We supply drive components to builders of lathes and machining centres, who fit them into their own machines. They ask us for an AC main spindle motor of shaft height 132 mm that drives the spindle through a belt.

1. Rating: 22 kW, with 140 N m continuous at 1,500 rpm, 280 N m for short peaks, and speeds up to 7,500 rpm both ways. Long cuts at low speed are normal.
2. Supply: the builder's vector drive gives 360 V and 48 A at 1,500 rpm, and 400 V at most. It reads 256 sine and cosine periods a turn, 1 V peak to peak, through a twelve-pole M23 connector.
3. Shaft end: plain, 42 k6 x 110 mm, with an M16 centre thread. The belt pulls 3,500 N at its middle. Bearings must last 25,000 h at 1,500 rpm under that pull.
4. Mounting: an FF300 flange (pilot 250 j6, four 18 mm holes on a 300 mm circle), and feet for M12 studs, 216 mm apart across. Builders drill their own bases, so the lengthwise spacing is open.
5. Room: at most 720 mm behind the flange face, 240 mm from the axis on the connection side, and 150 mm on the top and the other side. Mass at most 140 kg.
6. Surroundings: 40 °C, coolant mist and chips. Winding, bearings and position sensing need IP65. The winding may rise by 105 K (class F).
7. Vibration: at most 2 mm/s at any speed.
8. Power cable: screened, 4 x 16 mm2 with a control pair, 25 mm across.
9. Service: whatever clogs or wears outside the sealed space must be cleaned or replaced with the motor in the machine.
10. Volume and cost: 1,000 a year, at a unit cost of no more than 1,800 euros without the drive.

The designer's answer:

**Full torque while the spindle creeps**

The rating is consistent: 140 N m x 157 rad/s = 22 kW. Torque sets the size of the active parts, and long slow cuts set the cooling.

A permanent-magnet motor would be smaller. But it needs magnets, and it needs current to suppress their field over most of the range from 1,500 to 7,500 rpm. The cost aim decides against it, and I take a four-pole cage induction motor. Its core has a 140 mm bore and is 240 mm long. The shear in the air gap is then 140 / (2π x 0.07² x 0.24) = 19 kPa, which suits forced air. Each of the 36 stator slots holds ten turns of six 1.1 mm wires, so 480 A pass through 57 mm2 of copper, or 8.4 A/mm2. That heat has to be carried off at any spindle speed.

A fan on the shaft fails here, because at 300 rpm it moves a fifth of the air that it moves at 1,500. A water jacket would work, but it brings hoses and a chiller to every machine. So I use a separately fed blower. Laid on top of the motor, a 114 mm high unit would reach 130 + 114 = 244 mm from the axis, against 150 allowed. Behind the motor it costs only length, and the whole comes to 640 mm behind the flange.

The air must turn round the rear shield and pass through narrow ducts, so I want pressure as well as flow. A bought centrifugal blower with a 225 mm impeller gives 700 m3/h at 370 Pa. If losses reach 3.5 kW, that air warms by 3,500 / (0.194 x 1.2 x 1,005) = 15 K. Whether the ducts pass that much at 370 Pa has yet to be worked out.

The housing is an extruded 6063 profile with fins, screw ribs and corner channels, all from one die. A cast frame would need cores for the same fins. Four equal sheet covers close the corners into ducts, and 47.5 mm of fin stays bare at the front to let the air out. The air never enters the winding space.

The housing is shrunk onto the core by 0.25 mm. At 60 K above the room, aluminium outgrows steel by 11e-6 x 220 x 60 = 0.15 mm, so about 0.1 mm of grip remains, or 0.07 mm at the loose end of H7/u6. If the blower fails, the grip can vanish, so a key and a snap ring back it up.

The rotor has 28 closed slots, with the cage die-cast through the stack in pure rotor aluminium. A380, which ordinary die casters pour, would serve the cost aim better, but it conducts less than half as well. At 140 N m each bar carries about 470 A through 0.12 milliohms, its share of the end rings included, so the cage loses 28 x 470² x 0.00012 = 0.74 kW. In A380 it would lose about 1.5 kW, and I would expect only 125 N m. The pure metal is soft, but strong enough: at 7,500 rpm the rim of an end ring runs at 54 m/s, which strains it with 2,700 x 54² = 8 MPa, and it yields near 30 MPa.

**A belt on a fast shaft**

The belt pulls 87.5 mm ahead of the front bearing's middle, and the bearings stand 372.5 mm apart. The front one carries 3.5 x 460 / 372.5 = 4.3 kN, or 4.5 kN with half the rotor's weight. A 6310, rated near 62 kN, lasts (62 / 4.5)³ = 2,600 million turns, or 29,000 h at 1,500 rpm. A 6309, near 55 kN, would reach about 20,000 h and miss the target.

The front bearing is fixed, so the shaft end keeps its place. The 6208 at the rear slides in its seat under a wave spring, because shaft and housing warm at different rates.

The shaft is C45. At the 42 mm shoulder the belt bends it with 3,500 x 55 / 7,270 = 26 MPa, and 280 N m adds 19 MPa of shear. Together they make √(26² + 3 x 19²) = 42 MPa. The 47 mm circlip groove sees less, with 3,500 x 74 / 10,190 = 25 MPa of bending. Even tripled by a sharp corner, 42 MPa becomes 126 MPa, against some 200 MPa that C45 bears in fatigue.

A lip seal on the 46 mm seat would rub at 18 m/s. I use a stepped labyrinth ring with 0.5 mm gaps instead, which doesn't wear. For vibration, a steel disc at each end of the core gives two planes for balancing screws.

**Feet that leave the ducts alone**

Feet on the housing would cut through the lower ducts. I cast them on the two shields instead, with their holes 30 and 408 mm behind the flange face. The shields are cast iron, sand cast, which suits 1,000 a year. The bearing seat and spigot of each are ground in one holding, which keeps the rotor central in its 0.5 mm gap. Four M10 tie rods in the corner channels draw the shields together, so the aluminium needs no main threads.

**Signals and power**

A steel wheel with 256 teeth gives one period a tooth. It has no bearings of its own to limit speed. A magnetoresistive head reads it across 0.2 mm, set by a slotted plate, and a small board brings the signal to 1 V. A spun steel cup with an O-ring closes this space. The M23 socket sits on the rear shield, so the shroud comes off without disturbing it.

The terminal box is gravity die cast, with three M6 studs, an earth screw and a strip for the winding's thermistor. The cable enters from the front through a PG29 gland. Foam gaskets are squeezed from 2.5 to 1.6 mm, down to metal stops.

The covers, the shroud and the plate that carries the blower are 1.5 mm steel, laser cut and bent, which needs no press tools.

**Order of building**

The wound core goes into the housing, warmed to 160 °C, from the rear. The rotor, already carrying its bearings and the front shield, enters from the front. Then come the tie rods, rear shield, encoder, duct covers and terminal box, and last the shroud with the blower wired inside it. For service, four screws and one plug free the shroud with its blower. Two of the screws are on the box side and two on top, one on each side of the seam. On the side away from the box, the room would leave only 150 - 135 = 15 mm for a screwdriver. The ducts can then be blown through from end to end.

**Where it meets the brief, and where it doesn't**

- Continuous torque: to be tested. At 140 N m the winding loses about 36 x 480² x 0.0002 = 1.7 kW and the cage 0.74 kW, together 2.4 kW. An A380 cage would already make (1.7 + 1.5) x (125 / 140)² = 2.6 kW at the 125 N m, or 20 kW, that I would expect of it.
- 280 N m peak, and 360 V with 48 A: to be tested.
- 7,500 rpm both ways: met by the bearings, rated for 8,000 and 9,000 rpm. The full run is to be tested.
- Encoder: 256 periods and the M23 socket are met; the signal level is to be tested.
- Shaft end, flange, and foot spacing across: met for their sizes. Only about 33 mm is free behind the flange's holes, so it needs studs and nuts, and nuts on its lower studs would foul those on the front feet. The motor is fixed by the flange or by the feet, not by both. We must ask the builders whether they need both at once; the front feet would then have to sit further back. The feet don't fit a base drilled lengthwise for a standard frame 132, which has its first hole 89 mm behind the shoulder.
- Bearing life: met for fatigue, with 29,000 h at 1,500 rpm; the life of the grease is to be tested. Under the same pull at 7,500 rpm it is only about 5,800 h.
- Room: met, with 640 mm behind the flange, 215 mm on the box side (the builder's signal plug and the bend of its cable are still to be tried against the 240 mm), and 135 mm on the top and the other side, over the screw heads.
- Mass: met, about 125 of the 140 kg.
- IP65 and the 105 K rise: to be tested. At standstill the labyrinth is just an open 0.5 mm gap, so sealing air or a contact seal has to be worked out before release. The blower itself is less well protected, and some air can escape where the shroud is notched for the rear feet.
- Vibration: to be tested.
- Power cable: met for its size, at the top of the gland's 18 to 25 mm range, and for its cores. A cable made slightly over 25 mm would need a larger gland, so its tolerance must be checked. The gland is nylon and doesn't bond the screen, which has to be tied to the earth screw; the model has no lug for it yet.
- Service: met for the blower and for blowing out the ducts only in a machine with a hatch above the motor (one behind doesn't reach the top screws), which the builders have still to accept. The shroud's hold, with no screw on the side away from the box, has to be tested. The shroud must slide back 72 mm to clear the encoder cover, which takes it to 712 of the 720 mm. The covers on the box side come off only after the box, and the lower ones only with the motor off a flat base, which clears their screws by 0.5 mm.
- Cost: not costed; all parts and labour must be priced against the 1,800 euros. The single profile, equal covers, catalogue blower and bent sheet serve it. The cage's pure aluminium doesn't, as ordinary die casters don't pour it, and its price is still to be asked.

There is no brake, so the shaft coasts if power is lost. Someone could then reach a turning chuck or tool, so the machine's door needs a lock that stays shut without power and opens only once the spindle is shown to stand still.

The door lock and the hatch, large enough to lift the shroud out, are the builder's part and aren't in the model. Our fitting instructions require both, and reach the builder before the first motor does.

design.py (build123d, millimetres) builds the pieces and their assembly, and ends with product, the parts list, where each made piece names the folder of its shop programs. Its other words: bodies: what moves as one, the first standing still; joins: how the copies of a body hold; joints: a tree, each at 0 in the pose drawn; cables: drawn only; order: each copy with the way it comes from, and how far; show: about six seconds of the product at work; stands: false if it is held, hung or bolted down; mounted: what a wall, door or bench holds; in_place: wound, tied or threaded where it sits; carries: the load of its use; yearly: how many are made in a year; spec: the ratings, loads, sizes and flows of such a product; drives: what moves each axis; tools: tool points with their payload. Part 1 of 3:

FILE: design.py
"""Three-phase asynchronous spindle motor, frame 132, with feet, flange, coaxial blower and gear encoder.

22 kW and 140 N m at 1500 rpm from 360 V and 48 A; above that the drive rises to 400 V and weakens the field, up to 7500 rpm.
The flange face lies at x = 0 and the shaft points to +x.
Pieces on the motor's axis are built about their own z; their x then points to the terminal box and their y up.
"""

import math

from build123d import *


SHAFT_HEIGHT = 132  # IEC 60072 frame 132
PITCH = {2.5: 0.45, 3: 0.5, 4: 0.7, 5: 0.8, 6: 1, 10: 1.5, 16: 2}
CLEARANCE = {3: 3.4, 4: 4.5, 5: 5.5, 6: 6.6, 10: 11}
WASHERS, SPRING_WASHER_T = {4: (4.3, 9, 0.8), 6: (6.4, 12, 1.6)}, 0.5  # ISO 7089: bore, outside, thickness; DIN 137, pressed flat
NUTS, THIN_NUT_H = {4: (7, 3.2), 6: (10, 5.2)}, 3  # ISO 4032: across flats, height; ISO 4035 M6
DRILL_POINT = 140
LEAD_IN = 1  # chamfer on bores, spigots and the shaft's drive end
GRIND_STOCK = 0.15  # a side
SAND_STOCK, SAND_DRAFT = 3, 1.2  # sand castings: machining stock, degrees of draft
DIE_STOCK, DIE_DRAFT = 1.5, 2  # gravity die castings
SHEET_T = 1.5  # covers, shroud, blower plate, encoder cover

# Housing: a finned aluminium profile
HOUSING_FRONT, HOUSING_REAR = -45, -388
HOUSING_L = HOUSING_FRONT - HOUSING_REAR
HALF = 130  # half the size across flats
CORNER = 42  # chamfer of covers and shroud
TUBE_R, RAW_BORE = 119, 215  # as extruded
STRIP_HALF, STRIP_FLOOR = 31, 125  # the ribbed strip between two covers
STRIP_GROOVES = [(1.5, 4.7), (7.7, 11), (17.5, 24.5)]
SCREW_RIB_AT, SCREW_RIB_W, SCREW_GROOVE_W, SCREW_GROOVE_DEEP = 47.5, 15, 6, 8
FIN_T, FINS = 3, [(62, 124), (71, 122)]  # place and tip
FIN_WEB = 100  # fills the wedge between the last fin and the corner rib
CORNER_RIB_TOP, CORNER_RIB_W, CHANNEL_W = 148, 30, 12
TIP_R, ROOT_R = 0.8, 2
LIFT_X, LIFT_THREAD = -234, 10
LIFT_THREAD_L, LIFT_HOLE_L = 16, 18.5  # blind, for an eye bolt on a washer
FRONT_SPIGOT_D, REAR_SPIGOT_D, SPIGOT_L, SPIGOT_PLAY = 218, 222, 9, 0.08
RECESS_L, RELIEF_DEEP = 10, 0.5
CORD, SEAL_AT, SEAL_W, SEAL_DEEP = 2, 5, 2.7, 1.55  # O-ring grooves to ISO 3601-2
DOWEL_D, DOWEL_L, DOWEL_IN, DOWEL_AT = 5, 14, 8, (0, 118)  # m6 in a reamed H7 hole
TIE_R, TIE_D, TIE_L, TIE_TIP_X = 125, 10, 430, -11
PAD_Y, PAD_FRONT = 124.5, -226  # milled seat of the terminal box
LEAD_HOLE_D, LEAD_GUARD_D = 30, 26  # in the metal, and in the gasket that keeps the leads off it
KEY_X, KEY_L, KEY_W, KEY_H, KEY_NOTCH_PLAY = -285, 70, 11, 18, 0.2  # DIN 6885 key on edge, shut in by the terminal box
WINDOW_L, WINDOW_W, WINDOW_RELIEF = KEY_L + 0.2, KEY_W + 0.05, 8  # its window, with relieved corners
SNAP_D, SNAP_W, SNAP_T, SNAP_PLAY, SNAP_GAP = 223, 5, 3, 0.2, 14  # snap ring behind the stator

# Front shield: flange FF300 to IEC 60072
FLANGE, FLANGE_CORNER, FLANGE_T = 260, 23, 13
PILOT_D, PILOT_H = 250, 4
FLANGE_PCD, FLANGE_HOLE, SPOT_FACE_D, SPOT_FACE_DEEP = 300, 18, 26, 1.5
BARREL_R, FRONT_ROOM_R = 125, 103
LUG_TOP, LUG_DIP, CHANNEL_END = 137.5, 4, -26
TIE_THREAD_L = 17.5
FACE_RECESS_R, FACE_RECESS_DEEP, FACE_BOSS_R = 113, 5, 74
FRONT_WALL_Z, FRONT_HUB_R, FRONT_HUB_Z = -15, 70, -49
RIB_T, FRONT_RIBS, FRONT_RIB_Z = 8, 8, -36
FRONT_RELIEF_D, FRONT_RELIEF_Z = 96, -14
CAP_PCD, CAP_SEAL_Z, CAP_COUNTERBORE, BONDED_SEAL = 124, -7.5, 12, (6.7, 11, 1)

# Feet, cast on both shields: 216 across to IEC 60072, for M12 studs with their nuts on top
FOOT_SPAN, FOOT_HOLE, FOOT_T, FOOT_TOE = 216, 14, 12, 125
FOOT_WEB, FOOT_WEB_TOP = (72, 86), -90
FRONT_FOOT_END, FRONT_FOOT_HOLE_Z, REAR_FOOT_HOLE_Z = -43, -30, -20

# Rear shield, under the shroud
REAR_T, REAR_R, REAR_ROOM_R, REAR_WALL = 40, 120, 104, 10
REAR_FACE = HOUSING_REAR - REAR_T
REAR_HUB_R, REAR_HUB_Z, REAR_HOLE_D, REAR_RIB_Z = 55, -6, 56, -12
REAR_LUG_R, SHROUD_PAD_R, SHROUD_PADS = 12.5, 129.4, {0: 58, 90: 58, 180: 24}  # side and width; the first pad also carries the signal socket, the last only steadies the shroud
SHROUD_SCREWS = [(0, -22), (0, 22), (90, -22), (90, 22)]  # side and place across it; none on the far side, where a screwdriver has no room
SIGNAL_X, SIGNAL_FLANGE, SIGNAL_FLANGE_T, SIGNAL_SCREW_PITCH, SIGNAL_THREAD_L = -410, 26, 2.5, 19.8, 7  # M23 flange socket
SIGNAL_SEAL, SIGNAL_CORD, SIGNAL_SEAL_W, SIGNAL_SEAL_DEEP = 21, 1.5, 2, 1.15  # the O-ring under its flange
SIGNAL_HOLE, SIGNAL_HOLE_DEEP, CABLE_WAY_D, CABLE_WAY_DEEP, CABLE_WAY_AT = 20, 12, 14, 28, (62, 36)  # the board's plug passes through

# Bearings: bore, outside, width, shoulder of the inner ring, shoulder of the outer ring
FRONT_BEARING, FRONT_BEARING_X = (50, 110, 27, 69, 95), -46  # 6310, fixed
REAR_BEARING, REAR_BEARING_X, REAR_SEAT_PLAY = (40, 80, 18, 52.5, 69.5), -414, 0.02  # 6208, free to slide in a G6 seat
WAVE_OD, WAVE_ID, WAVE_T, WAVE_H = 79.4, 70, 0.8, 3.5
FRONT_CLIP = (47, 2, 2.15, 5.1, 6.9)  # DIN 471 50 x 2: groove, thickness, groove width, ring width, lug
REAR_CLIP = (37.5, 1.75, 1.85, 4.4, 6)  # DIN 471 40 x 1.75
CAP_D, CAP_T, CAP_GAP, CAP_PLAY, CAP_BORE, CAP_RELIEF = 138, 9, 0.3, 0.1, 63, 2.5
CAP_SPIGOT = FRONT_BEARING_X - FRONT_HUB_Z + CAP_GAP  # the cap stands off the hub, so that it clamps the ring
LABYRINTH_D, LABYRINTH_T, SLEEVE_D, LABYRINTH_L, LABYRINTH_GAP = 74, 6, 60, 12, 0.5
THROWER_W, THROWER_DEEP = 2, 1.5

# Active parts: four poles, 36 and 28 slots
CORE_FRONT, CORE_L = -95, 240
CORE_REAR = CORE_FRONT - CORE_L
CORE_SHEET_T = 0.5  # varnished on both sides; the rotor's slots aren't skewed
STATOR_D, STATOR_BORE = 220, 140
STATOR_SHRINK = 0.25  # H7/u6, so that the hot housing keeps its grip; key and snap ring hold the core if the blower fails
STATOR_SLOTS, STATOR_TOOTH, SLOT_MOUTH, SLOT_LIP, SLOT_SHOULDER, SLOT_BOTTOM, SLOT_R = 36, 6.4, 3, 71, 72.2, 91, 4
LINER_T, WEDGE_T, LINER_OVERHANG = 0.3, 1.2, 5
HEAD_ID, HEAD_OD, HEAD_NECK, HEAD_L, HEAD_R = 150, 196, 8, 48, 9  # winding heads
AIR_GAP = 0.5
ROTOR_D, ROTOR_BORE, ROTOR_SHRINK = STATOR_BORE - 2 * AIR_GAP, 60, 0.06
ROTOR_SLOTS, ROTOR_TOOTH, BAR_IN, BAR_OUT, BAR_IN_R, BAR_OUT_R = 28, 7.6, 49, 68.5, 1.5, 3
END_RING_ID, END_RING_OD, END_RING_L, END_RING_DRAFT = 94, 138, 14, 3
END_RING_WALL = 5.5  # cored out for the die
DISC_D, DISC_T, DISC_HUB_D, DISC_L = 128, 8, 80, 24  # balance discs
BALANCE_PCD, BALANCE_HOLES = 110, 12

# Shaft: plain end 42 k6 x 110 to IEC 60072, centre hole DIN 332 M16
SHAFT_END_D, SHAFT_END_L = 42, 110
CENTRE_THREAD, CENTRE_THREAD_L, CENTRE_MOUTH, REAR_CENTRE_MOUTH = 16, 36, 19, 8.5
LABYRINTH_SEAT, SEAT_GRIP, RING_GRIP = 46, 0.02, 0.04
SHAFT_REAR, WHEEL_SEAT, WHEEL_X = -445, 30, -432
SHAFT_STEPS = [  # diameter, and x of the step's rear end
    (SHAFT_END_D, 0),
    (LABYRINTH_SEAT + RING_GRIP, -LABYRINTH_L),
    (FRONT_BEARING[0] + SEAT_GRIP, FRONT_BEARING_X),
    (CAP_BORE - 1, -62),
    (70, CORE_FRONT + DISC_L),
    (ROTOR_BORE + ROTOR_SHRINK, CORE_REAR - DISC_L - 3),
    (50, REAR_BEARING_X + REAR_BEARING[2]),
    (REAR_BEARING[0] + SEAT_GRIP, -421),
    (37, WHEEL_X),
    (WHEEL_SEAT + SEAT_GRIP, SHAFT_REAR),
]
CLIP_GROOVES = [(FRONT_CLIP, FRONT_BEARING_X + FRONT_BEARING[2]), (REAR_CLIP, REAR_BEARING_X - REAR_CLIP[2])]

# Encoder
WHEEL_MODULE, WHEEL_TEETH, WHEEL_W, WHEEL_HUB_D, WHEEL_L = 0.3, 256, 10, 46, 13.5
WHEEL_D = WHEEL_MODULE * (WHEEL_TEETH + 2)
CLAMP_D, CLAMP_T, CLAMP_PCD, CLAMP_THREAD_L = 44, 4, 19, 9
READ_GAP, READER_W, READER_L, READER_H = 0.2, 28, 20, 13
READER_SCREWS = [(-9.5, 52), (9.5, 52)]
SENSOR_PLATE_W, SENSOR_PLATE_IN, SENSOR_PLATE_OUT, SENSOR_PLATE_T, SENSOR_TRAVEL = 70, 43, 73, 4, 3
SENSOR_SCREWS = [(-26, 61), (26, 61)]
BOARD_L, BOARD_W, BOARD_T, BOARD_R, BOARD_AT, BOARD_HOLE, SPACER_L = 84, 28, 1.6, 3, -56, 3.2, 5
BOARD_SCREW_X, BOARD_SOCKET_X, SOCKET_H, PLUG_H, PLUG_GRIP = 37.5, 28, 6, 8, 0.04
CUP_R, CUP_DEEP, CUP_BEND, CUP_RIM_BEND, CUP_FLANGE_R = 88, 31, 6, 4, 113.5
CUP_SCREW_R, CUP_SCREWS, CUP_SCREW_START, CUP_SEAL_R = 108, 6, 30, 98
LEAD_D, P_CLIP_AT, P_CLIP_W, P_CLIP_T, P_CLIP_SCREW, P_CLIP_END = 4, 62, 10, 1.2, 10, 15  # P-clips keep both leads off the wheel
P_CLIP_SCREWS = [(way * (P_CLIP_AT + P_CLIP_SCREW), 0) for way in (1, -1)]

# Duct covers and shroud
COVER_X, COVER_L, COVER_EDGE, COVER_BEND, COVER_PITCH = -240, 295, 31.5, 12, 122
COVER_SCREW_X = [COVER_X + k * COVER_PITCH for k in (-1, 0, 1)]
COVER_THREAD_L = 12
RATING_X, RATING_L, RATING_W, RATING_T, RATING_R = -160, 108, 34, 0.5, 2
SHROUD_REAR, SHROUD_L, SHROUD_HALF, SHROUD_BEND, SEAM = -640, 251.5, 131, 20, 0.6
SHROUD_SCREW_X, STRAP_X, PLATE_SCREW_X, SEAM_SCREW_Y = -414, -438, -631, 11
SEAM_HOLE = 6.6  # oversize: the seam is drawn up until the shroud sits on its pads and on the blower plate
STRAP_L, STRAP_W, STRAP_T, STRAP_R = 40, 16, 5, 3
NOTCH_L, NOTCH_FROM, NOTCH_PAST = 42, 69, 10  # for the rear feet, their nuts and a spanner
SIGNAL_NOTCH_W, SIGNAL_NOTCH_L = 28, 36  # the shroud slides off past the signal socket
INLET_X, INLET_HOLE = -461, 16.4  # the blower's plug
EARTH_STUD_X, EARTH_STUD_D, EARTH_STUD_L = -485, 4, 8  # pressed in flush, ahead of the blower
RING_T, RING_REACH, RING_WIRE_Z = 0.75, 17, 1.65  # its ring terminal

# Blower: a backward-curved impeller of 225 in its basket
PLATE_X, PLATE_PLAY, PLATE_TAB_W, PLATE_BEND, CLINCH_HOLE = -618, 0.1, 156, 1.5, 6.4
PLATE_CORNER_PLAY, PLATE_CORNER_R = 0.7, 8
FAN_SQUARE, FAN_D, FAN_L, FAN_BORE, FAN_PCD, FAN_HUB, FAN_BLADES = 225, 280, 114, 202, 240, 92, 7
FAN_FLANGE_T, FAN_BASE_T, FAN_STRUT_R, FAN_STRUT_D, FAN_ARM_T = 4, 14, 132, 12, 8
FAN_THROAT, FAN_RING_L, FAN_RING_LAP = 146, 28, 2  # the inlet ring reaches into the impeller's eye
IMPELLER_D, IMPELLER_EYE, IMPELLER_W, IMPELLER_T, IMPELLER_BEND = 225, 153, 58, 2, 10
BLADE_PATH = [(55, 0), (83, -32), (111, -56)]  # radius and angle, from the leading edge back
GUARD_WIRE, GUARD_PITCH, GUARD_RINGS = 2.5, 8, 11

# Terminal box: its own z points away from the motor, its own y down
BOX_X = -307
GASKET_T, GASKET_GAP = 2.5, 1.6  # foam, squeezed by 36% down to metal stops
LID_STOP_D, STOP_PLAY = 9, 0.2
BOX_Y = PAD_Y + GASKET_GAP
NECK_L, NECK_W, NECK_H, NECK_R = 156, 58, 10, 8
BOX_LOW, BOX_LOW_Z, BOX_LOW_R = 161, 19, 13
BOX_TOP, BOX_TOP_R, BOX_RIM, BOX_RIM_R, BOX_RIM_T, BOX_H = 165, 9, 171, 11, 4, 72
LID_Z = BOX_H + GASKET_GAP
BOX_WALL, BOX_FLOOR, BOX_FILLET = 4.5, 6, 2
BOX_SCREWS = [(x, y) for x in (-64, 64) for y in (-17, 17)]
LEAD_HOLE_X = -50
ENTRY_FACE, ENTRY_W, ENTRY_Z, ENTRY_Y = 94, 110, 45, 27
GLAND_THREAD, GLAND_PITCH, GLAND_CORE, GLAND_THREAD_L = 37, 1.588, 35.5, 10  # PG29 to DIN 40430
LID_SCREW_AT, LID_BOSS_R, LID_THREAD_L, LID_GASKET = 74, 8, 12.5, BOX_RIM - 1
LID_RIM_T, LID_CROWN, LID_H, LID_LUG_D, LID_LUG_H, LID_SCREW_Z, LID_WALL = 3.5, 162, 11, 17, 15, 9, 4
LID_COUNTERBORE = 10
BOSS_Z, BOSS_D = 32, 15  # seats of the terminals
STUD_X, STUD_PITCH, STUD_SEAT, STUD_POCKET, STUD_SCREW_Y, BLOCK_T = 2, 24, 13, 6, 44, 10
EARTH_AT, TERMINAL_AT = (-30, -62), (-30, 57)
TERMINAL_PITCH, TERMINAL_W, TERMINAL_H, TERMINAL_BODY_H, TERMINAL_WIRE_Z = 8, 16.5, 13, 6.4, 3.4
LUG_T, LUG_REACH, LUG_TUBE, LUG_BORE, WIRE_D = 2, 24, 7.5, 5.5, 7
WINDING_LUG_TURNS, SUPPLY_LUG_TURNS = (164, 180, 196), (0, -14, -22)  # each points toward its lead
GLAND_AF, GLAND_H, GLAND_RING, POWER_CABLE_D = 42, 39, 1, 25
INLET_NUT_T, INLET_BACK, INLET_NOSE, INLET_THREAD_L = 3, 12, 14, 9
BLOWER_PLUG_L, BLOWER_PLUG_D, BLOWER_CABLE_D = 50, 20, 8

CABLE_BEND = 3.2  # radius, in diameters

BASE = (Align.CENTER, Align.CENTER, Align.MIN)
HANG = (Align.CENTER, Align.CENTER, Align.MAX)


def tan(angle):
    return math.tan(math.radians(angle))


def polar(r, angle):
    return (r * math.cos(math.radians(angle)), r * math.sin(math.radians(angle)))


def bolt_circle(r, count, start=0):
    return [polar(r, start + 360 * k / count) for k in range(count)]


def square_of(half):
    return [(half, half), (-half, half), (-half, -half), (half, -half)]


def outline(corners, plane=Plane.XY):
    """A sketch through corners (x, y), or (x, y, radius) where they are rounded."""
    anticlockwise = sum(a[0] * b[1] - b[0] * a[1] for a, b in zip(corners, corners[1:] + corners[:1])) > 0
    with BuildSketch(plane) as sketch:
        Polygon(*[c[:2] for c in corners[:: 1 if anticlockwise else -1]], align=None)
        for x, y, radius in (c for c in corners if len(c) == 3):
            fillet(sketch.vertices().sort_by_distance((x, y, 0))[0], radius)
    return sketch.sketch


def section(corners):
    """Half a round piece, as (radius, z)."""
    return outline(corners, Plane.XZ)


def band(r0, r1, z0, z1):
    return section([(r0, z0), (r1, z0), (r1, z1), (r0, z1)])


def octagon(half, corner, radius=None):
    flat = half - corner
    corners = [(half, flat), (flat, half), (-flat, half), (-half, flat), (-half, -flat), (-flat, -half), (flat, -half), (half, -flat)]
    return [(*c, radius) for c in corners] if radius else corners


def sheet_ring(half, bend):
    """The section of sheet that is bent round the octagon; half and bend are its outer sizes."""
    with BuildSketch() as ring:
        add(outline(octagon(half, CORNER, bend)))
        add(outline(octagon(half - SHEET_T, CORNER - SHEET_T * (1 - tan(22.5)), bend - SHEET_T)), mode=Mode.SUBTRACT)
    return ring.sketch


def point_of(d):
    return d / 2 / tan(DRILL_POINT / 2)


def drilled(d, depth):
    """A blind hole, down from z = 0."""
    with BuildPart() as hole:
        revolve(section([(0, 0), (d / 2, 0), (d / 2, -depth), (0, -depth - point_of(d))]), Axis.Z)
    return hole.part


def tapped(d, depth):
    """A blind thread, down from z = 0; its core hole runs two pitches deeper."""
    with BuildPart() as hole:
        add(drilled(d - PITCH[d], depth + 2 * PITCH[d]))
        Cylinder(d / 2, depth, align=HANG)
    return hole.part


def radial(angle, r, across, z):
    """A place on a side of the motor, with its z pointing outward."""
    return Rot(0, 0, angle) * Location(Plane((r, across, z), (0, 1, 0), (1, 0, 0)))


def from_below(x, y, z):
    return Location((x, y, z), (180, 0, 0))


# ---------------------------------------------------------------- housing and shields


def housing_eighth():
    """The outline from the middle of a ribbed strip to the diagonal: ribs, screw rib, two fins, corner rib and channel."""
    def root(y):
        return (math.sqrt(TUBE_R**2 - y**2), y, ROOT_R)

    def diagonal(r, aside, *radius):
        return ((r + aside) / math.sqrt(2), (r - aside) / math.sqrt(2), *radius)

    def fin(at, thick, tip, *between):
        return [root(at - thick / 2), (tip, at - thick / 2, TIP_R), *between, (tip, at + thick / 2, TIP_R), root(at + thick / 2)]

    def groove(near, far, top, floor):
        return [(top, near, TIP_R), (floor, near, TIP_R), (floor, far, TIP_R), (top, far, TIP_R)]

    under, rib = HALF - SHEET_T, CORNER_RIB_W / 2
    corners = [(HALF, 0), *[c for near, far in STRIP_GROOVES for c in groove(near, far, HALF, STRIP_FLOOR)], (HALF, STRIP_HALF, TIP_R), root(STRIP_HALF)]
    corners += fin(SCREW_RIB_AT, SCREW_RIB_W, under, *groove(SCREW_RIB_AT - SCREW_GROOVE_W / 2, SCREW_RIB_AT + SCREW_GROOVE_W / 2, under, under - SCREW_GROOVE_DEEP))
    corners += [c for at, tip in FINS for c in fin(at, FIN_T, tip)]
    corners[-1:] = [(FIN_WEB, corners[-1][1], ROOT_R), (FIN_WEB, FIN_WEB - rib * math.sqrt(2), ROOT_R)]
    corners += [diagonal(CORNER_RIB_TOP, rib, TIP_R), diagonal(CORNER_RIB_TOP, CHANNEL_W / 2, TIP_R)]
    return corners + [diagonal(TUBE_R, CHANNEL_W / 2, CHANNEL_W / 2 - 0.5), diagonal(TUBE_R, 0)]


def housing_profile():
    with BuildSketch() as quarter:
        add(outline([(0, 0), *housing_eighth()]))
        mirror(about=Plane.XZ)
    with BuildSketch() as profile:
        with PolarLocations(0, 4):
            add(quarter.sketch)
        Circle(RAW_BORE / 2, mode=Mode.SUBTRACT)
    return profile.sketch


def make_housing():
    """Its rear face lies at z = 0. The stator enters from the rear, up to a shoulder; a snap ring and a key lock it."""
    front, rear, shoulder = FRONT_SPIGOT_D / 2, REAR_SPIGOT_D / 2, CORE_FRONT - HOUSING_REAR
    box_z, core_end = BOX_X - HOUSING_REAR, CORE_REAR - HOUSING_REAR
    with BuildPart() as housing:
        extrude(housing_profile(), HOUSING_L)
        bore = [(0, 0), (rear + LEAD_IN, 0), (rear, LEAD_IN), (rear, RECESS_L), (STATOR_D / 2, RECESS_L + LEAD_IN), (STATOR_D / 2, shoulder)]
        revolve(section(bore + [(front, shoulder), (front, HOUSING_L - LEAD_IN), (front + LEAD_IN, HOUSING_L), (0, HOUSING_L)]), Axis.Z, mode=Mode.SUBTRACT)
        for r, z in ((rear, SEAL_AT), (front, HOUSING_L - SEAL_AT)):  # O-ring grooves
            revolve(band(0, r + SEAL_DEEP, z - SEAL_W / 2, z + SEAL_W / 2), Axis.Z, mode=Mode.SUBTRACT)
        revolve(band(0, STATOR_D / 2 + RELIEF_DEEP, shoulder - SEAL_W, shoulder), Axis.Z, mode=Mode.SUBTRACT)
        revolve(band(0, SNAP_D / 2, core_end - SNAP_T - SNAP_PLAY, core_end), Axis.Z, mode=Mode.SUBTRACT)
        with Locations((PAD_Y, 0, 0)):  # seat of the terminal box
            Box(10, 2 * STRIP_HALF + 2, PAD_FRONT - HOUSING_REAR, align=(Align.MIN, Align.CENTER, Align.MIN), mode=Mode.SUBTRACT)
        with Locations(radial(0, PAD_Y, 0, box_z + LEAD_HOLE_X)):
            Cylinder(LEAD_HOLE_D / 2, 25, align=HANG, mode=Mode.SUBTRACT)
        with BuildSketch(Plane(radial(0, PAD_Y, 0, KEY_X - HOUSING_REAR))):  # window for the key
            Rectangle(WINDOW_W, WINDOW_L)
            with GridLocations(1, WINDOW_L - WINDOW_RELIEF, 1, 2):
                SlotCenterToCenter(WINDOW_W, WINDOW_RELIEF)
        extrude(amount=-KEY_H, mode=Mode.SUBTRACT)
        with Locations(*[radial(0, PAD_Y, y, box_z + x) for x, y in BOX_SCREWS]):
            add(tapped(5, 10), mode=Mode.SUBTRACT)
        floor = HALF - SHEET_T - SCREW_GROOVE_DEEP
        with Locations(*[radial(a, floor, way * SCREW_RIB_AT, x - HOUSING_REAR) for a in (0, 90, 180, 270) for way in (1, -1) for x in COVER_SCREW_X]):
            add(tapped(5, COVER_THREAD_L), mode=Mode.SUBTRACT)
        with Locations(radial(90, HALF, 0, LIFT_X - HOUSING_REAR)):
            Cylinder(LIFT_THREAD / 2, LIFT_THREAD_L, align=HANG, mode=Mode.SUBTRACT)
            Cylinder((LIFT_THREAD - PITCH[LIFT_THREAD]) / 2, LIFT_HOLE_L, align=HANG, mode=Mode.SUBTRACT)
        with Locations(Pos(*DOWEL_AT, HOUSING_L), from_below(*DOWEL_AT, 0)):
            add(drilled(DOWEL_D, DOWEL_IN + 1), mode=Mode.SUBTRACT)
    return housing.part


def foot_outline(way, z):
    """A foot as cast, with stock under its sole."""
    sole, top = -SHAFT_HEIGHT - SAND_STOCK, FOOT_T - SHAFT_HEIGHT
    corners = [(FOOT_WEB[0], FOOT_WEB_TOP), (FOOT_WEB[0], sole), (FOOT_TOE, sole), (FOOT_TOE, top, 3), (FOOT_WEB[1], top, 4), (FOOT_WEB[1], FOOT_WEB_TOP)]
    return outline([(way * c[0], *c[1:]) for c in corners], Plane.XY.offset(z))


def foot_cuts(z):
    """What is machined off a pair of feet: the soles and the bolt holes."""
    with BuildPart() as cuts:
        with Locations((0, -SHAFT_HEIGHT, z)):
            Box(FLANGE + 10, 10, 80, align=(Align.CENTER, Align.MAX, Align.CENTER))
        with Locations(*[radial(270, SHAFT_HEIGHT + 1, way * FOOT_SPAN / 2, z) for way in (1, -1)]):
            Cylinder(FOOT_HOLE / 2, FOOT_T + 3, align=HANG)
    return cuts.part


def front_shield_casting():
    """Parted at the back of the flange."""
    lean, back, joint = tan(SAND_DRAFT), -FLANGE_T, HOUSING_FRONT - SAND_STOCK
    spigot_end, hub_end, pilot = HOUSING_FRONT - SPIGOT_L - SAND_STOCK, FRONT_HUB_Z - SAND_STOCK, PILOT_H + SAND_STOCK
    seat, shoulder, hole = FRONT_BEARING[1] / 2 - SAND_STOCK, FRONT_BEARING_X + FRONT_BEARING[2] - SAND_STOCK, SLEEVE_D / 2 - SAND_STOCK
    half, dip = CORNER_RIB_W / 2, LUG_TOP - LUG_DIP
    lug = [(110, -half), (LUG_TOP, -half, 2), (LUG_TOP, -7, 2), (dip, -4, 2), (dip, 4, 2), (LUG_TOP, 7, 2), (LUG_TOP, half, 2), (110, half)]
    with BuildPart() as casting:
        extrude(outline(octagon(FLANGE / 2, FLANGE_CORNER, 3), Plane.XY.offset(back)), FLANGE_T + SAND_STOCK, taper=SAND_DRAFT)
        revolve(section([(0, SAND_STOCK), (PILOT_D / 2 + SAND_STOCK, SAND_STOCK), (PILOT_D / 2 + SAND_STOCK - 0.5, pilot), (0, pilot)]), Axis.Z)
        barrel = [(0, back + 1), (BARREL_R + 4, back + 1), (BARREL_R + 4, back), (BARREL_R, back, 3), (BARREL_R + (joint - back) * lean, joint), (FRONT_SPIGOT_D / 2 + SAND_STOCK, joint), (FRONT_SPIGOT_D / 2 + SAND_STOCK - 0.5, spigot_end), (0, spigot_end)]
        revolve(section(barrel), Axis.Z)
        for angle in (45, 135, 225, 315):  # twin ribs round each tie rod
            extrude(outline(lug, Plane.XY.offset(back).rotated((0, 0, angle))), joint - back, taper=SAND_DRAFT)
        for way in (1, -1):
            extrude(foot_outline(way, back), FRONT_FOOT_END - back, taper=SAND_DRAFT)
        recess = [(0, pilot), (0, SAND_STOCK), (FACE_BOSS_R, SAND_STOCK), (FACE_BOSS_R + 2, -FACE_RECESS_DEEP, 3), (FACE_RECESS_R - 2, -FACE_RECESS_DEEP, 3), (FACE_RECESS_R, pilot)]
        revolve(section(recess), Axis.Z, mode=Mode.SUBTRACT)
        room = [(0, spigot_end), (FRONT_ROOM_R, spigot_end), (FRONT_ROOM_R - 1.5, FRONT_WALL_Z, 5), (FRONT_HUB_R + 1.5, FRONT_WALL_Z, 5), (FRONT_HUB_R, hub_end), (seat, hub_end)]
        revolve(section(room + [(seat - 1, shoulder, 3), (hole + 0.5, shoulder), (hole, back), (hole + 0.5, SAND_STOCK), (0, SAND_STOCK)]), Axis.Z, mode=Mode.SUBTRACT)
        with BuildSketch(Plane.XY.offset(FRONT_WALL_Z + 1)):
            with PolarLocations((FRONT_HUB_R + FRONT_ROOM_R) / 2, FRONT_RIBS):
                Rectangle(FRONT_ROOM_R - FRONT_HUB_R + 4, RIB_T)
        extrude(amount=FRONT_RIB_Z - FRONT_WALL_Z - 1, taper=2)
    return casting.part


def make_front_shield():
    """Flange, barrel, fixed bearing's seat and front feet; the flange face lies at z = 0."""
    pilot, spigot, end = PILOT_D / 2, (FRONT_SPIGOT_D - SPIGOT_PLAY) / 2, HOUSING_FRONT - SPIGOT_L
    seat, shoulder, mouth = FRONT_BEARING[1] / 2, FRONT_BEARING_X + FRONT_BEARING[2], LABYRINTH_D / 2 + LABYRINTH_GAP
    step, neck = -LABYRINTH_T - LABYRINTH_GAP, SLEEVE_D / 2 + LABYRINTH_GAP
    with BuildPart() as shield:
        add(front_shield_casting())
        face = [(0, 0), (90, 0), (90, PILOT_H), (pilot - LEAD_IN, PILOT_H), (pilot, PILOT_H - LEAD_IN), (pilot, 0), (200, 0), (200, 20), (0, 20)]
        revolve(section(face), Axis.Z, mode=Mode.SUBTRACT)
        joint = [(0, FRONT_HUB_Z), (90, FRONT_HUB_Z), (90, end), (spigot - LEAD_IN, end), (spigot, end + LEAD_IN), (spigot, HOUSING_FRONT), (200, HOUSING_FRONT), (200, -70), (0, -70)]
        revolve(section(joint), Axis.Z, mode=Mode.SUBTRACT)
        bore = [(0, 0), (mouth, 0), (mouth, step), (neck, step), (neck, FRONT_RELIEF_Z), (FRONT_RELIEF_D / 2, FRONT_RELIEF_Z), (FRONT_RELIEF_D / 2, shoulder)]
        revolve(section(bore + [(seat, shoulder), (seat, FRONT_HUB_Z + LEAD_IN), (seat + LEAD_IN, FRONT_HUB_Z), (0, FRONT_HUB_Z)]), Axis.Z, mode=Mode.SUBTRACT)
        with PolarLocations(CAP_PCD / 2, 4, 45):
            CounterBoreHole(CLEARANCE[6] / 2, CAP_COUNTERBORE / 2, -CAP_SEAL_Z, -FRONT_HUB_Z)
        with Locations(*[from_below(x, y, -FLANGE_T) for x, y in bolt_circle(FLANGE_PCD / 2, 4, 45)]):
            CounterBoreHole(FLANGE_HOLE / 2, SPOT_FACE_D / 2, SPOT_FACE_DEEP, FLANGE_T)
        with BuildSketch(Plane.XY.offset(CHANNEL_END)):
            with PolarLocations(TIE_R + 7, 4, 45):
                SlotCenterToCenter(14, CHANNEL_W)
        extrude(amount=HOUSING_FRONT - CHANNEL_END, mode=Mode.SUBTRACT)
        with Locations(*[from_below(x, y, CHANNEL_END) for x, y in bolt_circle(TIE_R, 4, 45)]):
            add(tapped(TIE_D, TIE_THREAD_L), mode=Mode.SUBTRACT)
        with Locations(from_below(*DOWEL_AT, HOUSING_FRONT)):
            add(drilled(DOWEL_D + 0.1, DOWEL_IN), mode=Mode.SUBTRACT)
        add(foot_cuts(FRONT_FOOT_HOLE_Z), mode=Mode.SUBTRACT)
    return shield.part


def rear_shield_casting():
    """Parted at its rear face."""
    back, floor, spigot_end = -REAR_T - SAND_STOCK, REAR_WALL - REAR_T, SPIGOT_L + SAND_STOCK
    tall, hub_end, seat = SAND_STOCK - back, REAR_HUB_Z + SAND_STOCK, REAR_BEARING[1] / 2 - SAND_STOCK
    shoulder, hole = REAR_BEARING_X - WAVE_H - HOUSING_REAR + SAND_STOCK, REAR_HOLE_D / 2 - SAND_STOCK
    with BuildPart() as casting:
        ring = [(0, back), (REAR_R, back), (REAR_R - tall * tan(SAND_DRAFT), SAND_STOCK), (REAR_SPIGOT_D / 2 + SAND_STOCK, SAND_STOCK), (REAR_SPIGOT_D / 2 + SAND_STOCK - 0.5, spigot_end), (0, spigot_end)]
        revolve(section(ring), Axis.Z)
        with BuildSketch(Plane.XY.offset(back)):
            with PolarLocations(TIE_R - 5, 4, 45):  # lugs for the tie rods
                SlotCenterToCenter(10, 2 * REAR_LUG_R)
            for angle, wide in SHROUD_PADS.items():
                with Locations(Rot(0, 0, angle) * Pos(SHROUD_PAD_R + SAND_STOCK, 0)):
                    Rectangle(20, wide, align=(Align.MAX, Align.CENTER))
        extrude(amount=tall, taper=SAND_DRAFT)
        for way in (1, -1):
            extrude(foot_outline(way, back), tall, taper=SAND_DRAFT)
        room = [(0, spigot_end), (REAR_ROOM_R + 1, spigot_end), (REAR_ROOM_R - 0.5, floor, 5), (REAR_HUB_R + 1, floor, 5), (REAR_HUB_R, hub_end), (seat, hub_end)]
        revolve(section(room + [(seat - 1, shoulder, 3), (hole + 0.5, shoulder), (hole, back), (0, back)]), Axis.Z, mode=Mode.SUBTRACT)
        with BuildSketch(Plane.XY.offset(floor - 1)):
            with PolarLocations((REAR_HUB_R + REAR_ROOM_R) / 2, 4, 45):
                Rectangle(REAR_ROOM_R - REAR_HUB_R + 4, RIB_T)
        extrude(amount=REAR_RIB_Z - floor + 1, taper=2)
    return casting.part


def make_rear_shield():
    """Seat of the sliding bearing, base of the encoder and its socket, and rear feet; the joint face lies at z = 0."""
    spigot, seat, shoulder = (REAR_SPIGOT_D - SPIGOT_PLAY) / 2, (REAR_BEARING[1] + REAR_SEAT_PLAY) / 2, REAR_BEARING_X - WAVE_H - HOUSING_REAR
    with BuildPart() as shield:
        add(rear_shield_casting())
        joint = [(0, REAR_HUB_Z), (80, REAR_HUB_Z), (80, SPIGOT_L), (spigot - LEAD_IN, SPIGOT_L), (spigot, SPIGOT_L - LEAD_IN), (spigot, 0), (200, 0), (200, 20), (0, 20)]
        revolve(section(joint), Axis.Z, mode=Mode.SUBTRACT)
        revolve(band(0, 200, -REAR_T - 10, -REAR_T), Axis.Z, mode=Mode.SUBTRACT)
        bore = [(0, REAR_HUB_Z), (seat + LEAD_IN, REAR_HUB_Z), (seat, REAR_HUB_Z - LEAD_IN), (seat, shoulder), (REAR_HOLE_D / 2, shoulder), (REAR_HOLE_D / 2, -REAR_T), (0, -REAR_T)]
        revolve(section(bore), Axis.Z, mode=Mode.SUBTRACT)
        revolve(band(CUP_SEAL_R - SEAL_W / 2, CUP_SEAL_R + SEAL_W / 2, -REAR_T, SEAL_DEEP - REAR_T), Axis.Z, mode=Mode.SUBTRACT)
        with PolarLocations(TIE_R, 4, 45):
            Hole(CLEARANCE[TIE_D] / 2, REAR_T)
        for angle, wide in SHROUD_PADS.items():
            with Locations(radial(angle, SHROUD_PAD_R, 0, -REAR_T / 2)):
                Box(wide + 4, 2 * REAR_T, 10, align=BASE, mode=Mode.SUBTRACT)
        with Locations(*[radial(angle, SHROUD_PAD_R, across, SHROUD_SCREW_X - HOUSING_REAR) for angle, across in SHROUD_SCREWS]):
            add(tapped(5, 10), mode=Mode.SUBTRACT)
        with Locations(radial(0, SHROUD_PAD_R, 0, SIGNAL_X - HOUSING_REAR)):
            Cylinder(SIGNAL_HOLE / 2, SIGNAL_HOLE_DEEP, align=HANG, mode=Mode.SUBTRACT)
            add(drilled(CABLE_WAY_D, CABLE_WAY_DEEP), mode=Mode.SUBTRACT)
            with Locations(*square_of(SIGNAL_SCREW_PITCH / 2)):
                add(tapped(3, SIGNAL_THREAD_L), mode=Mode.SUBTRACT)
        with Locations(from_below(*CABLE_WAY_AT, -REAR_T)):
            CounterSinkHole(CABLE_WAY_D / 2, CABLE_WAY_D / 2 + LEAD_IN, REAR_WALL + 2, 90)
        with Locations(*[from_below(x, y, -REAR_T) for x, y in bolt_circle(CUP_SCREW_R, CUP_SCREWS, CUP_SCREW_START)]):
            add(tapped(5, 10), mode=Mode.SUBTRACT)
        for d, places in ((4, SENSOR_SCREWS + P_CLIP_SCREWS), (3, [(-BOARD_SCREW_X, BOARD_AT), (BOARD_SCREW_X, BOARD_AT)])):
            with Locations(*[(x, y, -REAR_T) for x, y in places]):
                Cylinder(d / 2, REAR_WALL + 2, align=BASE, mode=Mode.SUBTRACT)
        with Locations(DOWEL_AT):
            add(drilled(DOWEL_D + 0.1, DOWEL_IN), mode=Mode.SUBTRACT)
        add(foot_cuts(REAR_FOOT_HOLE_Z), mode=Mode.SUBTRACT)
    return shield.part


def make_bearing_cap():
    """Its spigot presses the fixed bearing's outer ring at z = 0."""
    spigot, back = (FRONT_BEARING[1] - CAP_PLAY) / 2, -CAP_SPIGOT - CAP_T
    corners = [(CAP_BORE / 2, -CAP_RELIEF), (FRONT_RELIEF_D / 2, -CAP_RELIEF), (FRONT_RELIEF_D / 2, 0), (spigot - 0.5, 0), (spigot, -0.5), (spigot, -CAP_SPIGOT)]
    with BuildPart() as cap:
        revolve(section(corners + [(CAP_D / 2, -CAP_SPIGOT), (CAP_D / 2, back + LEAD_IN), (CAP_D / 2 - LEAD_IN, back), (CAP_BORE / 2, back)]), Axis.Z)
        with PolarLocations(CAP_PCD / 2, 4, 45):
            Hole(3, -back)
    return cap.part


# ---------------------------------------------------------------- stator and rotor


def slot_half_width(x, slots, tooth):
    """Of a slot between parallel teeth, at x from the axis."""
    return x * tan(180 / slots) - tooth / 2 / math.cos(math.pi / slots)


def mirrored(corners):
    return corners + [(c[0], -c[1], *c[2:]) for c in reversed(corners)]


def stator_slot(start=None, inset=0):
    """The corners of a slot with its mouth, or of what lies in it from start outward."""
    bottom = (SLOT_BOTTOM - inset, slot_half_width(SLOT_BOTTOM - inset, STATOR_SLOTS, STATOR_TOOTH) - inset, SLOT_R - inset)
    if start:
        return mirrored([(start, slot_half_width(start, STATOR_SLOTS, STATOR_TOOTH) - inset), bottom])
    mouth = [(STATOR_BORE / 2 - 1, SLOT_MOUTH / 2), (SLOT_LIP, SLOT_MOUTH / 2)]
    return mirrored(mouth + [(SLOT_SHOULDER, slot_half_width(SLOT_SHOULDER, STATOR_SLOTS, STATOR_TOOTH)), bottom])


def rotor_slot():
    return mirrored([(x, slot_half_width(x, ROTOR_SLOTS, ROTOR_TOOTH), r) for x, r in ((BAR_IN, BAR_IN_R), (BAR_OUT, BAR_OUT_R))])


def key_notch():
    return mirrored([(STATOR_D / 2 + 2, (KEY_W + KEY_NOTCH_PLAY) / 2), (PAD_Y - KEY_H, (KEY_W + KEY_NOTCH_PLAY) / 2)])


def make_stator_lamination():
    """The whole pack of interlocked sheets."""
    with BuildPart() as lamination:
        with BuildSketch():
            Circle((STATOR_D + STATOR_SHRINK) / 2)
            Circle(STATOR_BORE / 2, mode=Mode.SUBTRACT)
            with PolarLocations(0, STATOR_SLOTS):
                add(outline(stator_slot()), mode=Mode.SUBTRACT)
            add(outline(key_notch()), mode=Mode.SUBTRACT)
        extrude(amount=CORE_L)
    return lamination.part


def make_slot_liners():
    start = SLOT_SHOULDER + WEDGE_T
    with BuildSketch() as liner:
        add(outline(stator_slot(start, 0.02)))
        add(outline(stator_slot(start - 1, LINER_T)), mode=Mode.SUBTRACT)
    with BuildPart() as liners:
        with BuildSketch(Plane.XY.offset(-LINER_OVERHANG)):
            with PolarLocations(0, STATOR_SLOTS):
                add(liner.sketch)
        extrude(amount=CORE_L + 2 * LINER_OVERHANG)
    return liners.part


def make_slot_wedges():
    with BuildPart() as wedges:
        with BuildSketch(Plane.XY.offset(-LINER_OVERHANG)):
            with PolarLocations(SLOT_SHOULDER + WEDGE_T / 2, STATOR_SLOTS):
                Rectangle(WEDGE_T, 2 * slot_half_width(SLOT_SHOULDER, STATOR_SLOTS, STATOR_TOOTH) - 0.1)
        extrude(amount=CORE_L + 2 * LINER_OVERHANG)
    return wedges.part


def make_winding():
    """Eighteen coils of ten turns, six wires in hand, in star: the bundle in each slot, and the two laced heads."""
    with BuildPart() as winding:
        with BuildSketch(Plane.XY.offset(-HEAD_NECK - HEAD_R)):
            with PolarLocations(0, STATOR_SLOTS):
                add(outline(stator_slot(SLOT_SHOULDER + WEDGE_T, LINER_T)))
        extrude(amount=CORE_L + 2 * (HEAD_NECK + HEAD_R))
        for near, far in ((-HEAD_NECK, -HEAD_L), (CORE_L + HEAD_NECK, CORE_L + HEAD_L)):
            revolve(section([(HEAD_ID / 2, near, 2), (HEAD_OD / 2, near, HEAD_R), (HEAD_OD / 2, far, HEAD_R), (HEAD_ID / 2, far, HEAD_R)]), Axis.Z)
    return winding.part


def make_thermistor():
    with BuildPart() as thermistor:
        with BuildSketch(Plane.XZ):
            with Locations((0, 1.5)):
                SlotOverall(6, 3)
        extrude(amount=7, both=True)
    return thermistor.part


def make_rotor_lamination():
    """The whole pack of interlocked sheets."""
    with BuildPart() as lamination:
        with BuildSketch():
            Circle(ROTOR_D / 2)
            Circle(ROTOR_BORE / 2, mode=Mode.SUBTRACT)
            with PolarLocations(0, ROTOR_SLOTS):
                add(outline(rotor_slot()), mode=Mode.SUBTRACT)
        extrude(amount=CORE_L)
    return lamination.part


def make_cage():
    """Bars and end rings, cast in one through the rotor stack."""
    inner, outer, lean = END_RING_ID / 2, END_RING_OD / 2, END_RING_L * tan(END_RING_DRAFT)
    with BuildPart() as cage:
        with BuildSketch():
            with PolarLocations(0, ROTOR_SLOTS):
                add(outline(rotor_slot()))
        extrude(amount=CORE_L)
        for root, end in ((0, -END_RING_L), (CORE_L, CORE_L + END_RING_L)):
            floor = root + math.copysign(END_RING_WALL, end - root)
            groove = [(outer - END_RING_WALL, end, 1), (outer - END_RING_WALL - lean, floor, 2), (inner + END_RING_WALL + lean, floor, 2), (inner + END_RING_WALL, end, 1)]
            revolve(section([(inner, root), (outer, root), (outer - lean, end, 1), *groove, (inner + lean, end, 1)]), Axis.Z)
    return cage.part


def shaft_outline():
    """(radius, z) from the drive end to the rear end, with a lead-in on each step."""
    corners, start, before = [], SHAFT_END_L, 0
    for k, (d, end) in enumerate(SHAFT_STEPS):
        r, after = d / 2, SHAFT_STEPS[k + 1][0] if k + 1 < len(SHAFT_STEPS) else 0
        edge = 0.5 if before else LEAD_IN
        corners += [(r - edge, start), (r, start - edge)] if d > before else [(r, start)]
        corners += [(r, end + 0.5), (r - 0.5, end)] if d > after else [(r, end)]
        start, before = end, d
    return corners


def make_shaft():
    """Its shoulder, flush with the flange face, lies at z = 0."""
    with BuildPart() as shaft:
        revolve(section([(0, SHAFT_END_L), *shaft_outline(), (0, SHAFT_REAR)]), Axis.Z)
        for (groove, _, wide, _, _), z in CLIP_GROOVES:
            revolve(band(groove / 2, 30, z, z + wide), Axis.Z, mode=Mode.SUBTRACT)
        with Locations((0, 0, SHAFT_END_L)):
            add(tapped(CENTRE_THREAD, CENTRE_THREAD_L), mode=Mode.SUBTRACT)
            Cone(0, CENTRE_MOUTH / 2, CENTRE_MOUTH / 2 / tan(30), align=HANG, mode=Mode.SUBTRACT)
        with Locations(from_below(0, 0, SHAFT_REAR)):
            Cone(0, REAR_CENTRE_MOUTH / 2, REAR_CENTRE_MOUTH / 2 / tan(30), align=HANG, mode=Mode.SUBTRACT)
        with Locations(*[from_below(x, y, SHAFT_REAR) for x, y in bolt_circle(CLAMP_PCD / 2, 3, 90)]):
            add(tapped(4, CLAMP_THREAD_L), mode=Mode.SUBTRACT)
    return shaft.part


def make_balance_disc():
    """Its hub bears on the rotor stack at z = 0; set screws in the rim balance the rotor."""
    bore, hub, rim, web = ROTOR_BORE / 2, DISC_HUB_D / 2, DISC_D / 2, DISC_L - DISC_T
    corners = [(bore + 0.5, 0), (hub - 0.5, 0), (hub, 0.5), (hub, web, 2), (rim - 0.5, web), (rim, web + 0.5), (rim, DISC_L - 0.5), (rim - 0.5, DISC_L)]
    with BuildPart() as disc:
        revolve(section(corners + [(bore + LEAD_IN, DISC_L), (bore, DISC_L - LEAD_IN), (bore, 0.5)]), Axis.Z)
        with PolarLocations(BALANCE_PCD / 2, BALANCE_HOLES):
            Hole(3, DISC_L)
    return disc.part


def make_labyrinth_ring():
    """Runs in the stepped mouth of the front shield; its outer face lies at z = 0."""
    bore, rim, sleeve = LABYRINTH_SEAT / 2, LABYRINTH_D / 2, SLEEVE_D / 2
    corners = [(bore, 0), (rim - 0.5, 0), (rim, -0.5), (rim, -LABYRINTH_T), (sleeve, -LABYRINTH_T), (sleeve, 0.5 - LABYRINTH_L), (sleeve - 0.5, -LABYRINTH_L)]
    with BuildPart() as ring:
        revolve(section(corners + [(bore + 0.5, -LABYRINTH_L), (bore, 0.5 - LABYRINTH_L)]), Axis.Z)
        revolve(band(rim - THROWER_DEEP, rim, -(LABYRINTH_T + THROWER_W) / 2, -(LABYRINTH_T - THROWER_W) / 2), Axis.Z, mode=Mode.SUBTRACT)  # throws off what creeps in
    return ring.part


# ---------------------------------------------------------------- encoder; these pieces have their z to the rear


def make_encoder_wheel():
    """So many teeth have flanks as straight as a rack's."""
    pitch_r = WHEEL_MODULE * WHEEL_TEETH / 2
    teeth = []
    for k in range(WHEEL_TEETH):
        for rise, way in ((-1.25, -1), (1, -1), (1, 1), (-1.25, 1)):
            half = WHEEL_MODULE * (math.pi / 4 - rise * tan(20))
            teeth.append(polar(pitch_r + rise * WHEEL_MODULE, 360 * k / WHEEL_TEETH + way * math.degrees(half / pitch_r)))
    bore, hub = WHEEL_SEAT / 2, WHEEL_HUB_D / 2
    with BuildPart() as wheel:
        extrude(outline(teeth), WHEEL_W)
        revolve(section([(0, WHEEL_W), (hub, WHEEL_W), (hub, WHEEL_L - 0.5), (hub - 0.5, WHEEL_L), (0, WHEEL_L)]), Axis.Z)
        revolve(section([(0, 0), (bore + LEAD_IN, 0), (bore, LEAD_IN), (bore, WHEEL_L), (0, WHEEL_L)]), Axis.Z, mode=Mode.SUBTRACT)
    return wheel.part


def make_clamp_disc():
    with BuildPart() as disc:
        with BuildSketch():
            Circle(CLAMP_D / 2)
            with PolarLocations(CLAMP_PCD / 2, 3, 90):
                Circle(CLEARANCE[4] / 2, mode=Mode.SUBTRACT)
        extrude(amount=CLAMP_T)
    return disc.part


def sensor_plate_outline():
    return mirrored_across([(SENSOR_PLATE_W / 2, SENSOR_PLATE_IN, 3), (SENSOR_PLATE_W / 2, SENSOR_PLATE_OUT, 6)])


def mirrored_across(corners):
    return corners + [(-c[0], *c[1:]) for c in reversed(corners)]


def make_sensor_plate():
    """Slots set the head's gap to the wheel."""
    with BuildPart() as plate:
        with BuildSketch():
            add(outline(sensor_plate_outline()))
            with Locations(*SENSOR_SCREWS):
                SlotCenterToCenter(SENSOR_TRAVEL, CLEARANCE[4], 90, mode=Mode.SUBTRACT)
            with Locations(*READER_SCREWS):
                Circle(1.5, mode=Mode.SUBTRACT)
        extrude(amount=SENSOR_PLATE_T)
    return plate.part


def make_encoder_head():
    nose = WHEEL_D / 2 + READ_GAP
    with BuildPart() as head:
        with BuildSketch():
            add(outline(mirrored_across([(6, nose), (READER_W / 2, nose + 6, 2), (READER_W / 2, nose + READER_L, 2)])))
            with Locations(*READER_SCREWS):
                Circle(CLEARANCE[3] / 2, mode=Mode.SUBTRACT)
        extrude(amount=READER_H)
    return head.part


def make_signal_board():
    with BuildPart() as board:
        with BuildSketch():
            RectangleRounded(BOARD_L, BOARD_W, BOARD_R)
            with GridLocations(2 * BOARD_SCREW_X, 1, 2, 1):
                Circle(BOARD_HOLE / 2, mode=Mode.SUBTRACT)
        extrude(amount=BOARD_T)
    return board.part


def make_board_socket():
    """JST PH, six poles."""
    with BuildPart() as socket:
        Box(4.5, 13.9, SOCKET_H, align=BASE)
        with Locations((0, 0, 1.5)):
            Box(3.5, 12.9, SOCKET_H, align=BASE, mode=Mode.SUBTRACT)
            with Locations((2, 0, 0)):
                Box(1, 9, SOCKET_H, align=BASE, mode=Mode.SUBTRACT)  # keyway
    return socket.part


def make_board_plug():
    with BuildPart() as plug:
        with Locations((0, 0, 1.5)):
            Box(3.5 + PLUG_GRIP, 12.9, PLUG_H - 1.5, align=BASE)
            with Locations((1.95, 0, 0)):
                Box(0.5, 8.8, PLUG_H - 1.5, align=BASE)  # key
    return plug.part


def make_encoder_cover():
    """A spun cup; its flange lies on z = 0."""
    inside = [(0, CUP_DEEP), (CUP_R, CUP_DEEP, CUP_BEND), (CUP_R, 0, CUP_RIM_BEND + SHEET_T), (CUP_FLANGE_R, 0)]
    outside = [(CUP_FLANGE_R, SHEET_T), (CUP_R + SHEET_T, SHEET_T, CUP_RIM_BEND), (CUP_R + SHEET_T, CUP_DEEP + SHEET_T, CUP_BEND + SHEET_T), (0, CUP_DEEP + SHEET_T)]
    with BuildPart() as cover:
        revolve(section(inside + outside), Axis.Z)
        with PolarLocations(CUP_SCREW_R, CUP_SCREWS, CUP_SCREW_START):
            Hole(CLEARANCE[5] / 2, 2 * SHEET_T)
    return cover.part

# ---------------------------------------------------------------- covers and blower


def make_duct_cover():
    """Closes the fins of one corner into a duct; its middle lies at z = 0."""
    with BuildPart() as cover:
        with BuildSketch():
            add(sheet_ring(HALF, COVER_BEND))
            with Locations((COVER_EDGE, COVER_EDGE)):
                Rectangle(HALF, HALF, align=(Align.MIN, Align.MIN), mode=Mode.INTERSECT)
        extrude(amount=COVER_L / 2, both=True)
        with Locations(*[radial(angle, HALF, way * SCREW_RIB_AT, x - COVER_X) for angle, way in ((0, 1), (90, -1)) for x in COVER_SCREW_X]):
            Hole(CLEARANCE[5] / 2, 2 * SHEET_T)
    return cover.part


def make_rating_plate():
    with BuildPart() as plate:
        with BuildSketch():
            RectangleRounded(RATING_W, RATING_L, RATING_R)
        extrude(amount=RATING_T)
    return plate.part


# Holes of the shroud: side (0 toward the terminal box, 90 the top), place across it, x, diameter
PLATE_SCREWS = [(0, 0), (90, SEAM_SCREW_Y), (90, -SEAM_SCREW_Y), (180, 0)]
SHROUD_HOLES = [
    *[(angle, across, SHROUD_SCREW_X, SEAM_HOLE if angle == 90 else CLEARANCE[5]) for angle, across in SHROUD_SCREWS],
    *[(90, way * SEAM_SCREW_Y, STRAP_X, SEAM_HOLE) for way in (1, -1)],
    *[(angle, across, PLATE_SCREW_X, SEAM_HOLE) for angle, across in PLATE_SCREWS],
    (0, 0, INLET_X, INLET_HOLE),
    (0, 0, EARTH_STUD_X, EARTH_STUD_D),
]


def make_shroud():
    """One sheet, bent round to a seam on top; its rear edge lies at z = 0."""
    middle = SHROUD_HALF - CORNER / 2  # of a chamfer
    past = NOTCH_PAST / math.sqrt(2)
    notch = [(NOTCH_FROM, -140), (140, -140), (middle + past + 10, -middle + past - 10), (middle + past - 10, -middle + past + 10), (NOTCH_FROM, -middle)]
    with BuildPart() as shroud:
        with BuildSketch():
            add(sheet_ring(SHROUD_HALF, SHROUD_BEND))
            with Locations((0, SHROUD_HALF)):
                Rectangle(SEAM, 10, mode=Mode.SUBTRACT)
        extrude(amount=SHROUD_L)
        for way in (1, -1):  # the rear feet pass through
            extrude(outline([(way * x, y) for x, y in notch], Plane.XY.offset(SHROUD_L)), -NOTCH_L, mode=Mode.SUBTRACT)
        with Locations((SHROUD_HALF, 0, SHROUD_L)):
            Box(10, SIGNAL_NOTCH_W, SIGNAL_NOTCH_L, align=HANG, mode=Mode.SUBTRACT)
        for angle, across, x, d in SHROUD_HOLES:
            with Locations(radial(angle, SHROUD_HALF, across, x - SHROUD_REAR)):
                Hole(d / 2, 2 * SHEET_T)
    return shroud.part


def make_seam_strap():
    with BuildPart() as strap:
        with BuildSketch():
            RectangleRounded(STRAP_L, STRAP_W, STRAP_R)
            with GridLocations(2 * SEAM_SCREW_Y, 1, 2, 1):
                Circle(2.5, mode=Mode.SUBTRACT)
        extrude(amount=STRAP_T)
    return strap.part


PLATE_HALF = SHROUD_HALF - SHEET_T - PLATE_PLAY  # over its tabs
PLATE_FLAT = PLATE_HALF - SHEET_T - PLATE_BEND  # where they begin to bend
PLATE_CORNER = 2 * PLATE_FLAT - (2 * SHROUD_HALF - CORNER) + (SHEET_T + PLATE_CORNER_PLAY) * math.sqrt(2)
PLATE_TAB_L = PLATE_X - SHROUD_REAR


def make_blower_plate():
    """The blower stands on z = 0; four tabs point to the rear."""
    inner = PLATE_HALF - SHEET_T
    tab = [(PLATE_FLAT - 1, 0), (PLATE_HALF, 0, PLATE_BEND + SHEET_T), (PLATE_HALF, -PLATE_TAB_L), (inner, -PLATE_TAB_L), (inner, -SHEET_T, PLATE_BEND), (PLATE_FLAT - 1, -SHEET_T)]
    with BuildPart() as plate:
        with BuildSketch():
            add(outline(octagon(PLATE_FLAT, PLATE_CORNER, PLATE_CORNER_R)))
            Circle(FAN_BORE / 2, mode=Mode.SUBTRACT)
            with PolarLocations(FAN_PCD / 2, 4, 45):
                Circle(CLEARANCE[4] / 2, mode=Mode.SUBTRACT)
        extrude(amount=-SHEET_T)
        for angle in (0, 90, 180, 270):
            extrude(section(tab).rotate(Axis.Z, angle), PLATE_TAB_W / 2, both=True)
        with Locations(*[radial(angle, PLATE_HALF, across, PLATE_SCREW_X - PLATE_X) for angle, across in PLATE_SCREWS]):
            Hole(CLINCH_HOLE / 2, 2 * SHEET_T)
    return plate.part


def make_blower_frame():
    """Flange with the inlet ring, and four struts that carry the motor's base; air enters at z = 0."""
    throat, bell = FAN_THROAT / 2, FAN_RING_L - FAN_FLANGE_T
    ring = [(FAN_BORE / 2, 0), (throat, 0, bell), (throat, FAN_RING_L), (throat + SHEET_T, FAN_RING_L), (throat + SHEET_T, SHEET_T, bell - SHEET_T), (FAN_BORE / 2, SHEET_T)]
    with BuildPart() as frame:
        with BuildSketch():
            Circle(FAN_D / 2)
            Rectangle(FAN_SQUARE, FAN_SQUARE, mode=Mode.INTERSECT)
            Circle(FAN_BORE / 2, mode=Mode.SUBTRACT)
        extrude(amount=FAN_FLANGE_T)
        revolve(section(ring), Axis.Z)
        with PolarLocations(FAN_STRUT_R, 4, 45):
            Cylinder(FAN_STRUT_D / 2, FAN_L, align=BASE)
        with PolarLocations(FAN_PCD / 2, 4, 45):
            Cylinder(7, 12, align=BASE)
            Hole(2, 12)
        with BuildSketch(Plane.XY.offset(FAN_L)):
            for angle in (45, 135):
                SlotCenterToCenter(2 * FAN_STRUT_R, FAN_STRUT_D + 2, angle)
        extrude(amount=-FAN_ARM_T)
        with Locations((0, 0, FAN_L)):
            Cylinder(FAN_HUB / 2, FAN_BASE_T, align=HANG)
    return frame.part


def make_blower_rotor():
    """Outer rotor with its impeller: back plate, blades and cover ring."""
    tip, eye, mouth, back = IMPELLER_D / 2, IMPELLER_EYE / 2, FAN_RING_L - FAN_RING_LAP, FAN_L - FAN_BASE_T - 0.5
    cover, nose = back - IMPELLER_T - IMPELLER_W, back - IMPELLER_W
    with BuildPart() as rotor:
        with BuildSketch(Plane.XY.offset(cover)):
            with PolarLocations(0, FAN_BLADES):
                SlotArc(Edge.make_three_point_arc(*[polar(*at) for at in BLADE_PATH]), IMPELLER_T)
        extrude(amount=IMPELLER_W)
        revolve(section([(0, nose), (FAN_HUB / 2, nose, 8), (FAN_HUB / 2, back - IMPELLER_T), (tip, back - IMPELLER_T), (tip, back), (0, back)]), Axis.Z)
        front = [(eye + IMPELLER_T, mouth), (eye + IMPELLER_T, cover - IMPELLER_T, IMPELLER_BEND - IMPELLER_T), (tip, cover - IMPELLER_T)]
        revolve(section(front + [(tip, cover), (eye, cover, IMPELLER_BEND), (eye, mouth)]), Axis.Z)
    return rotor.part
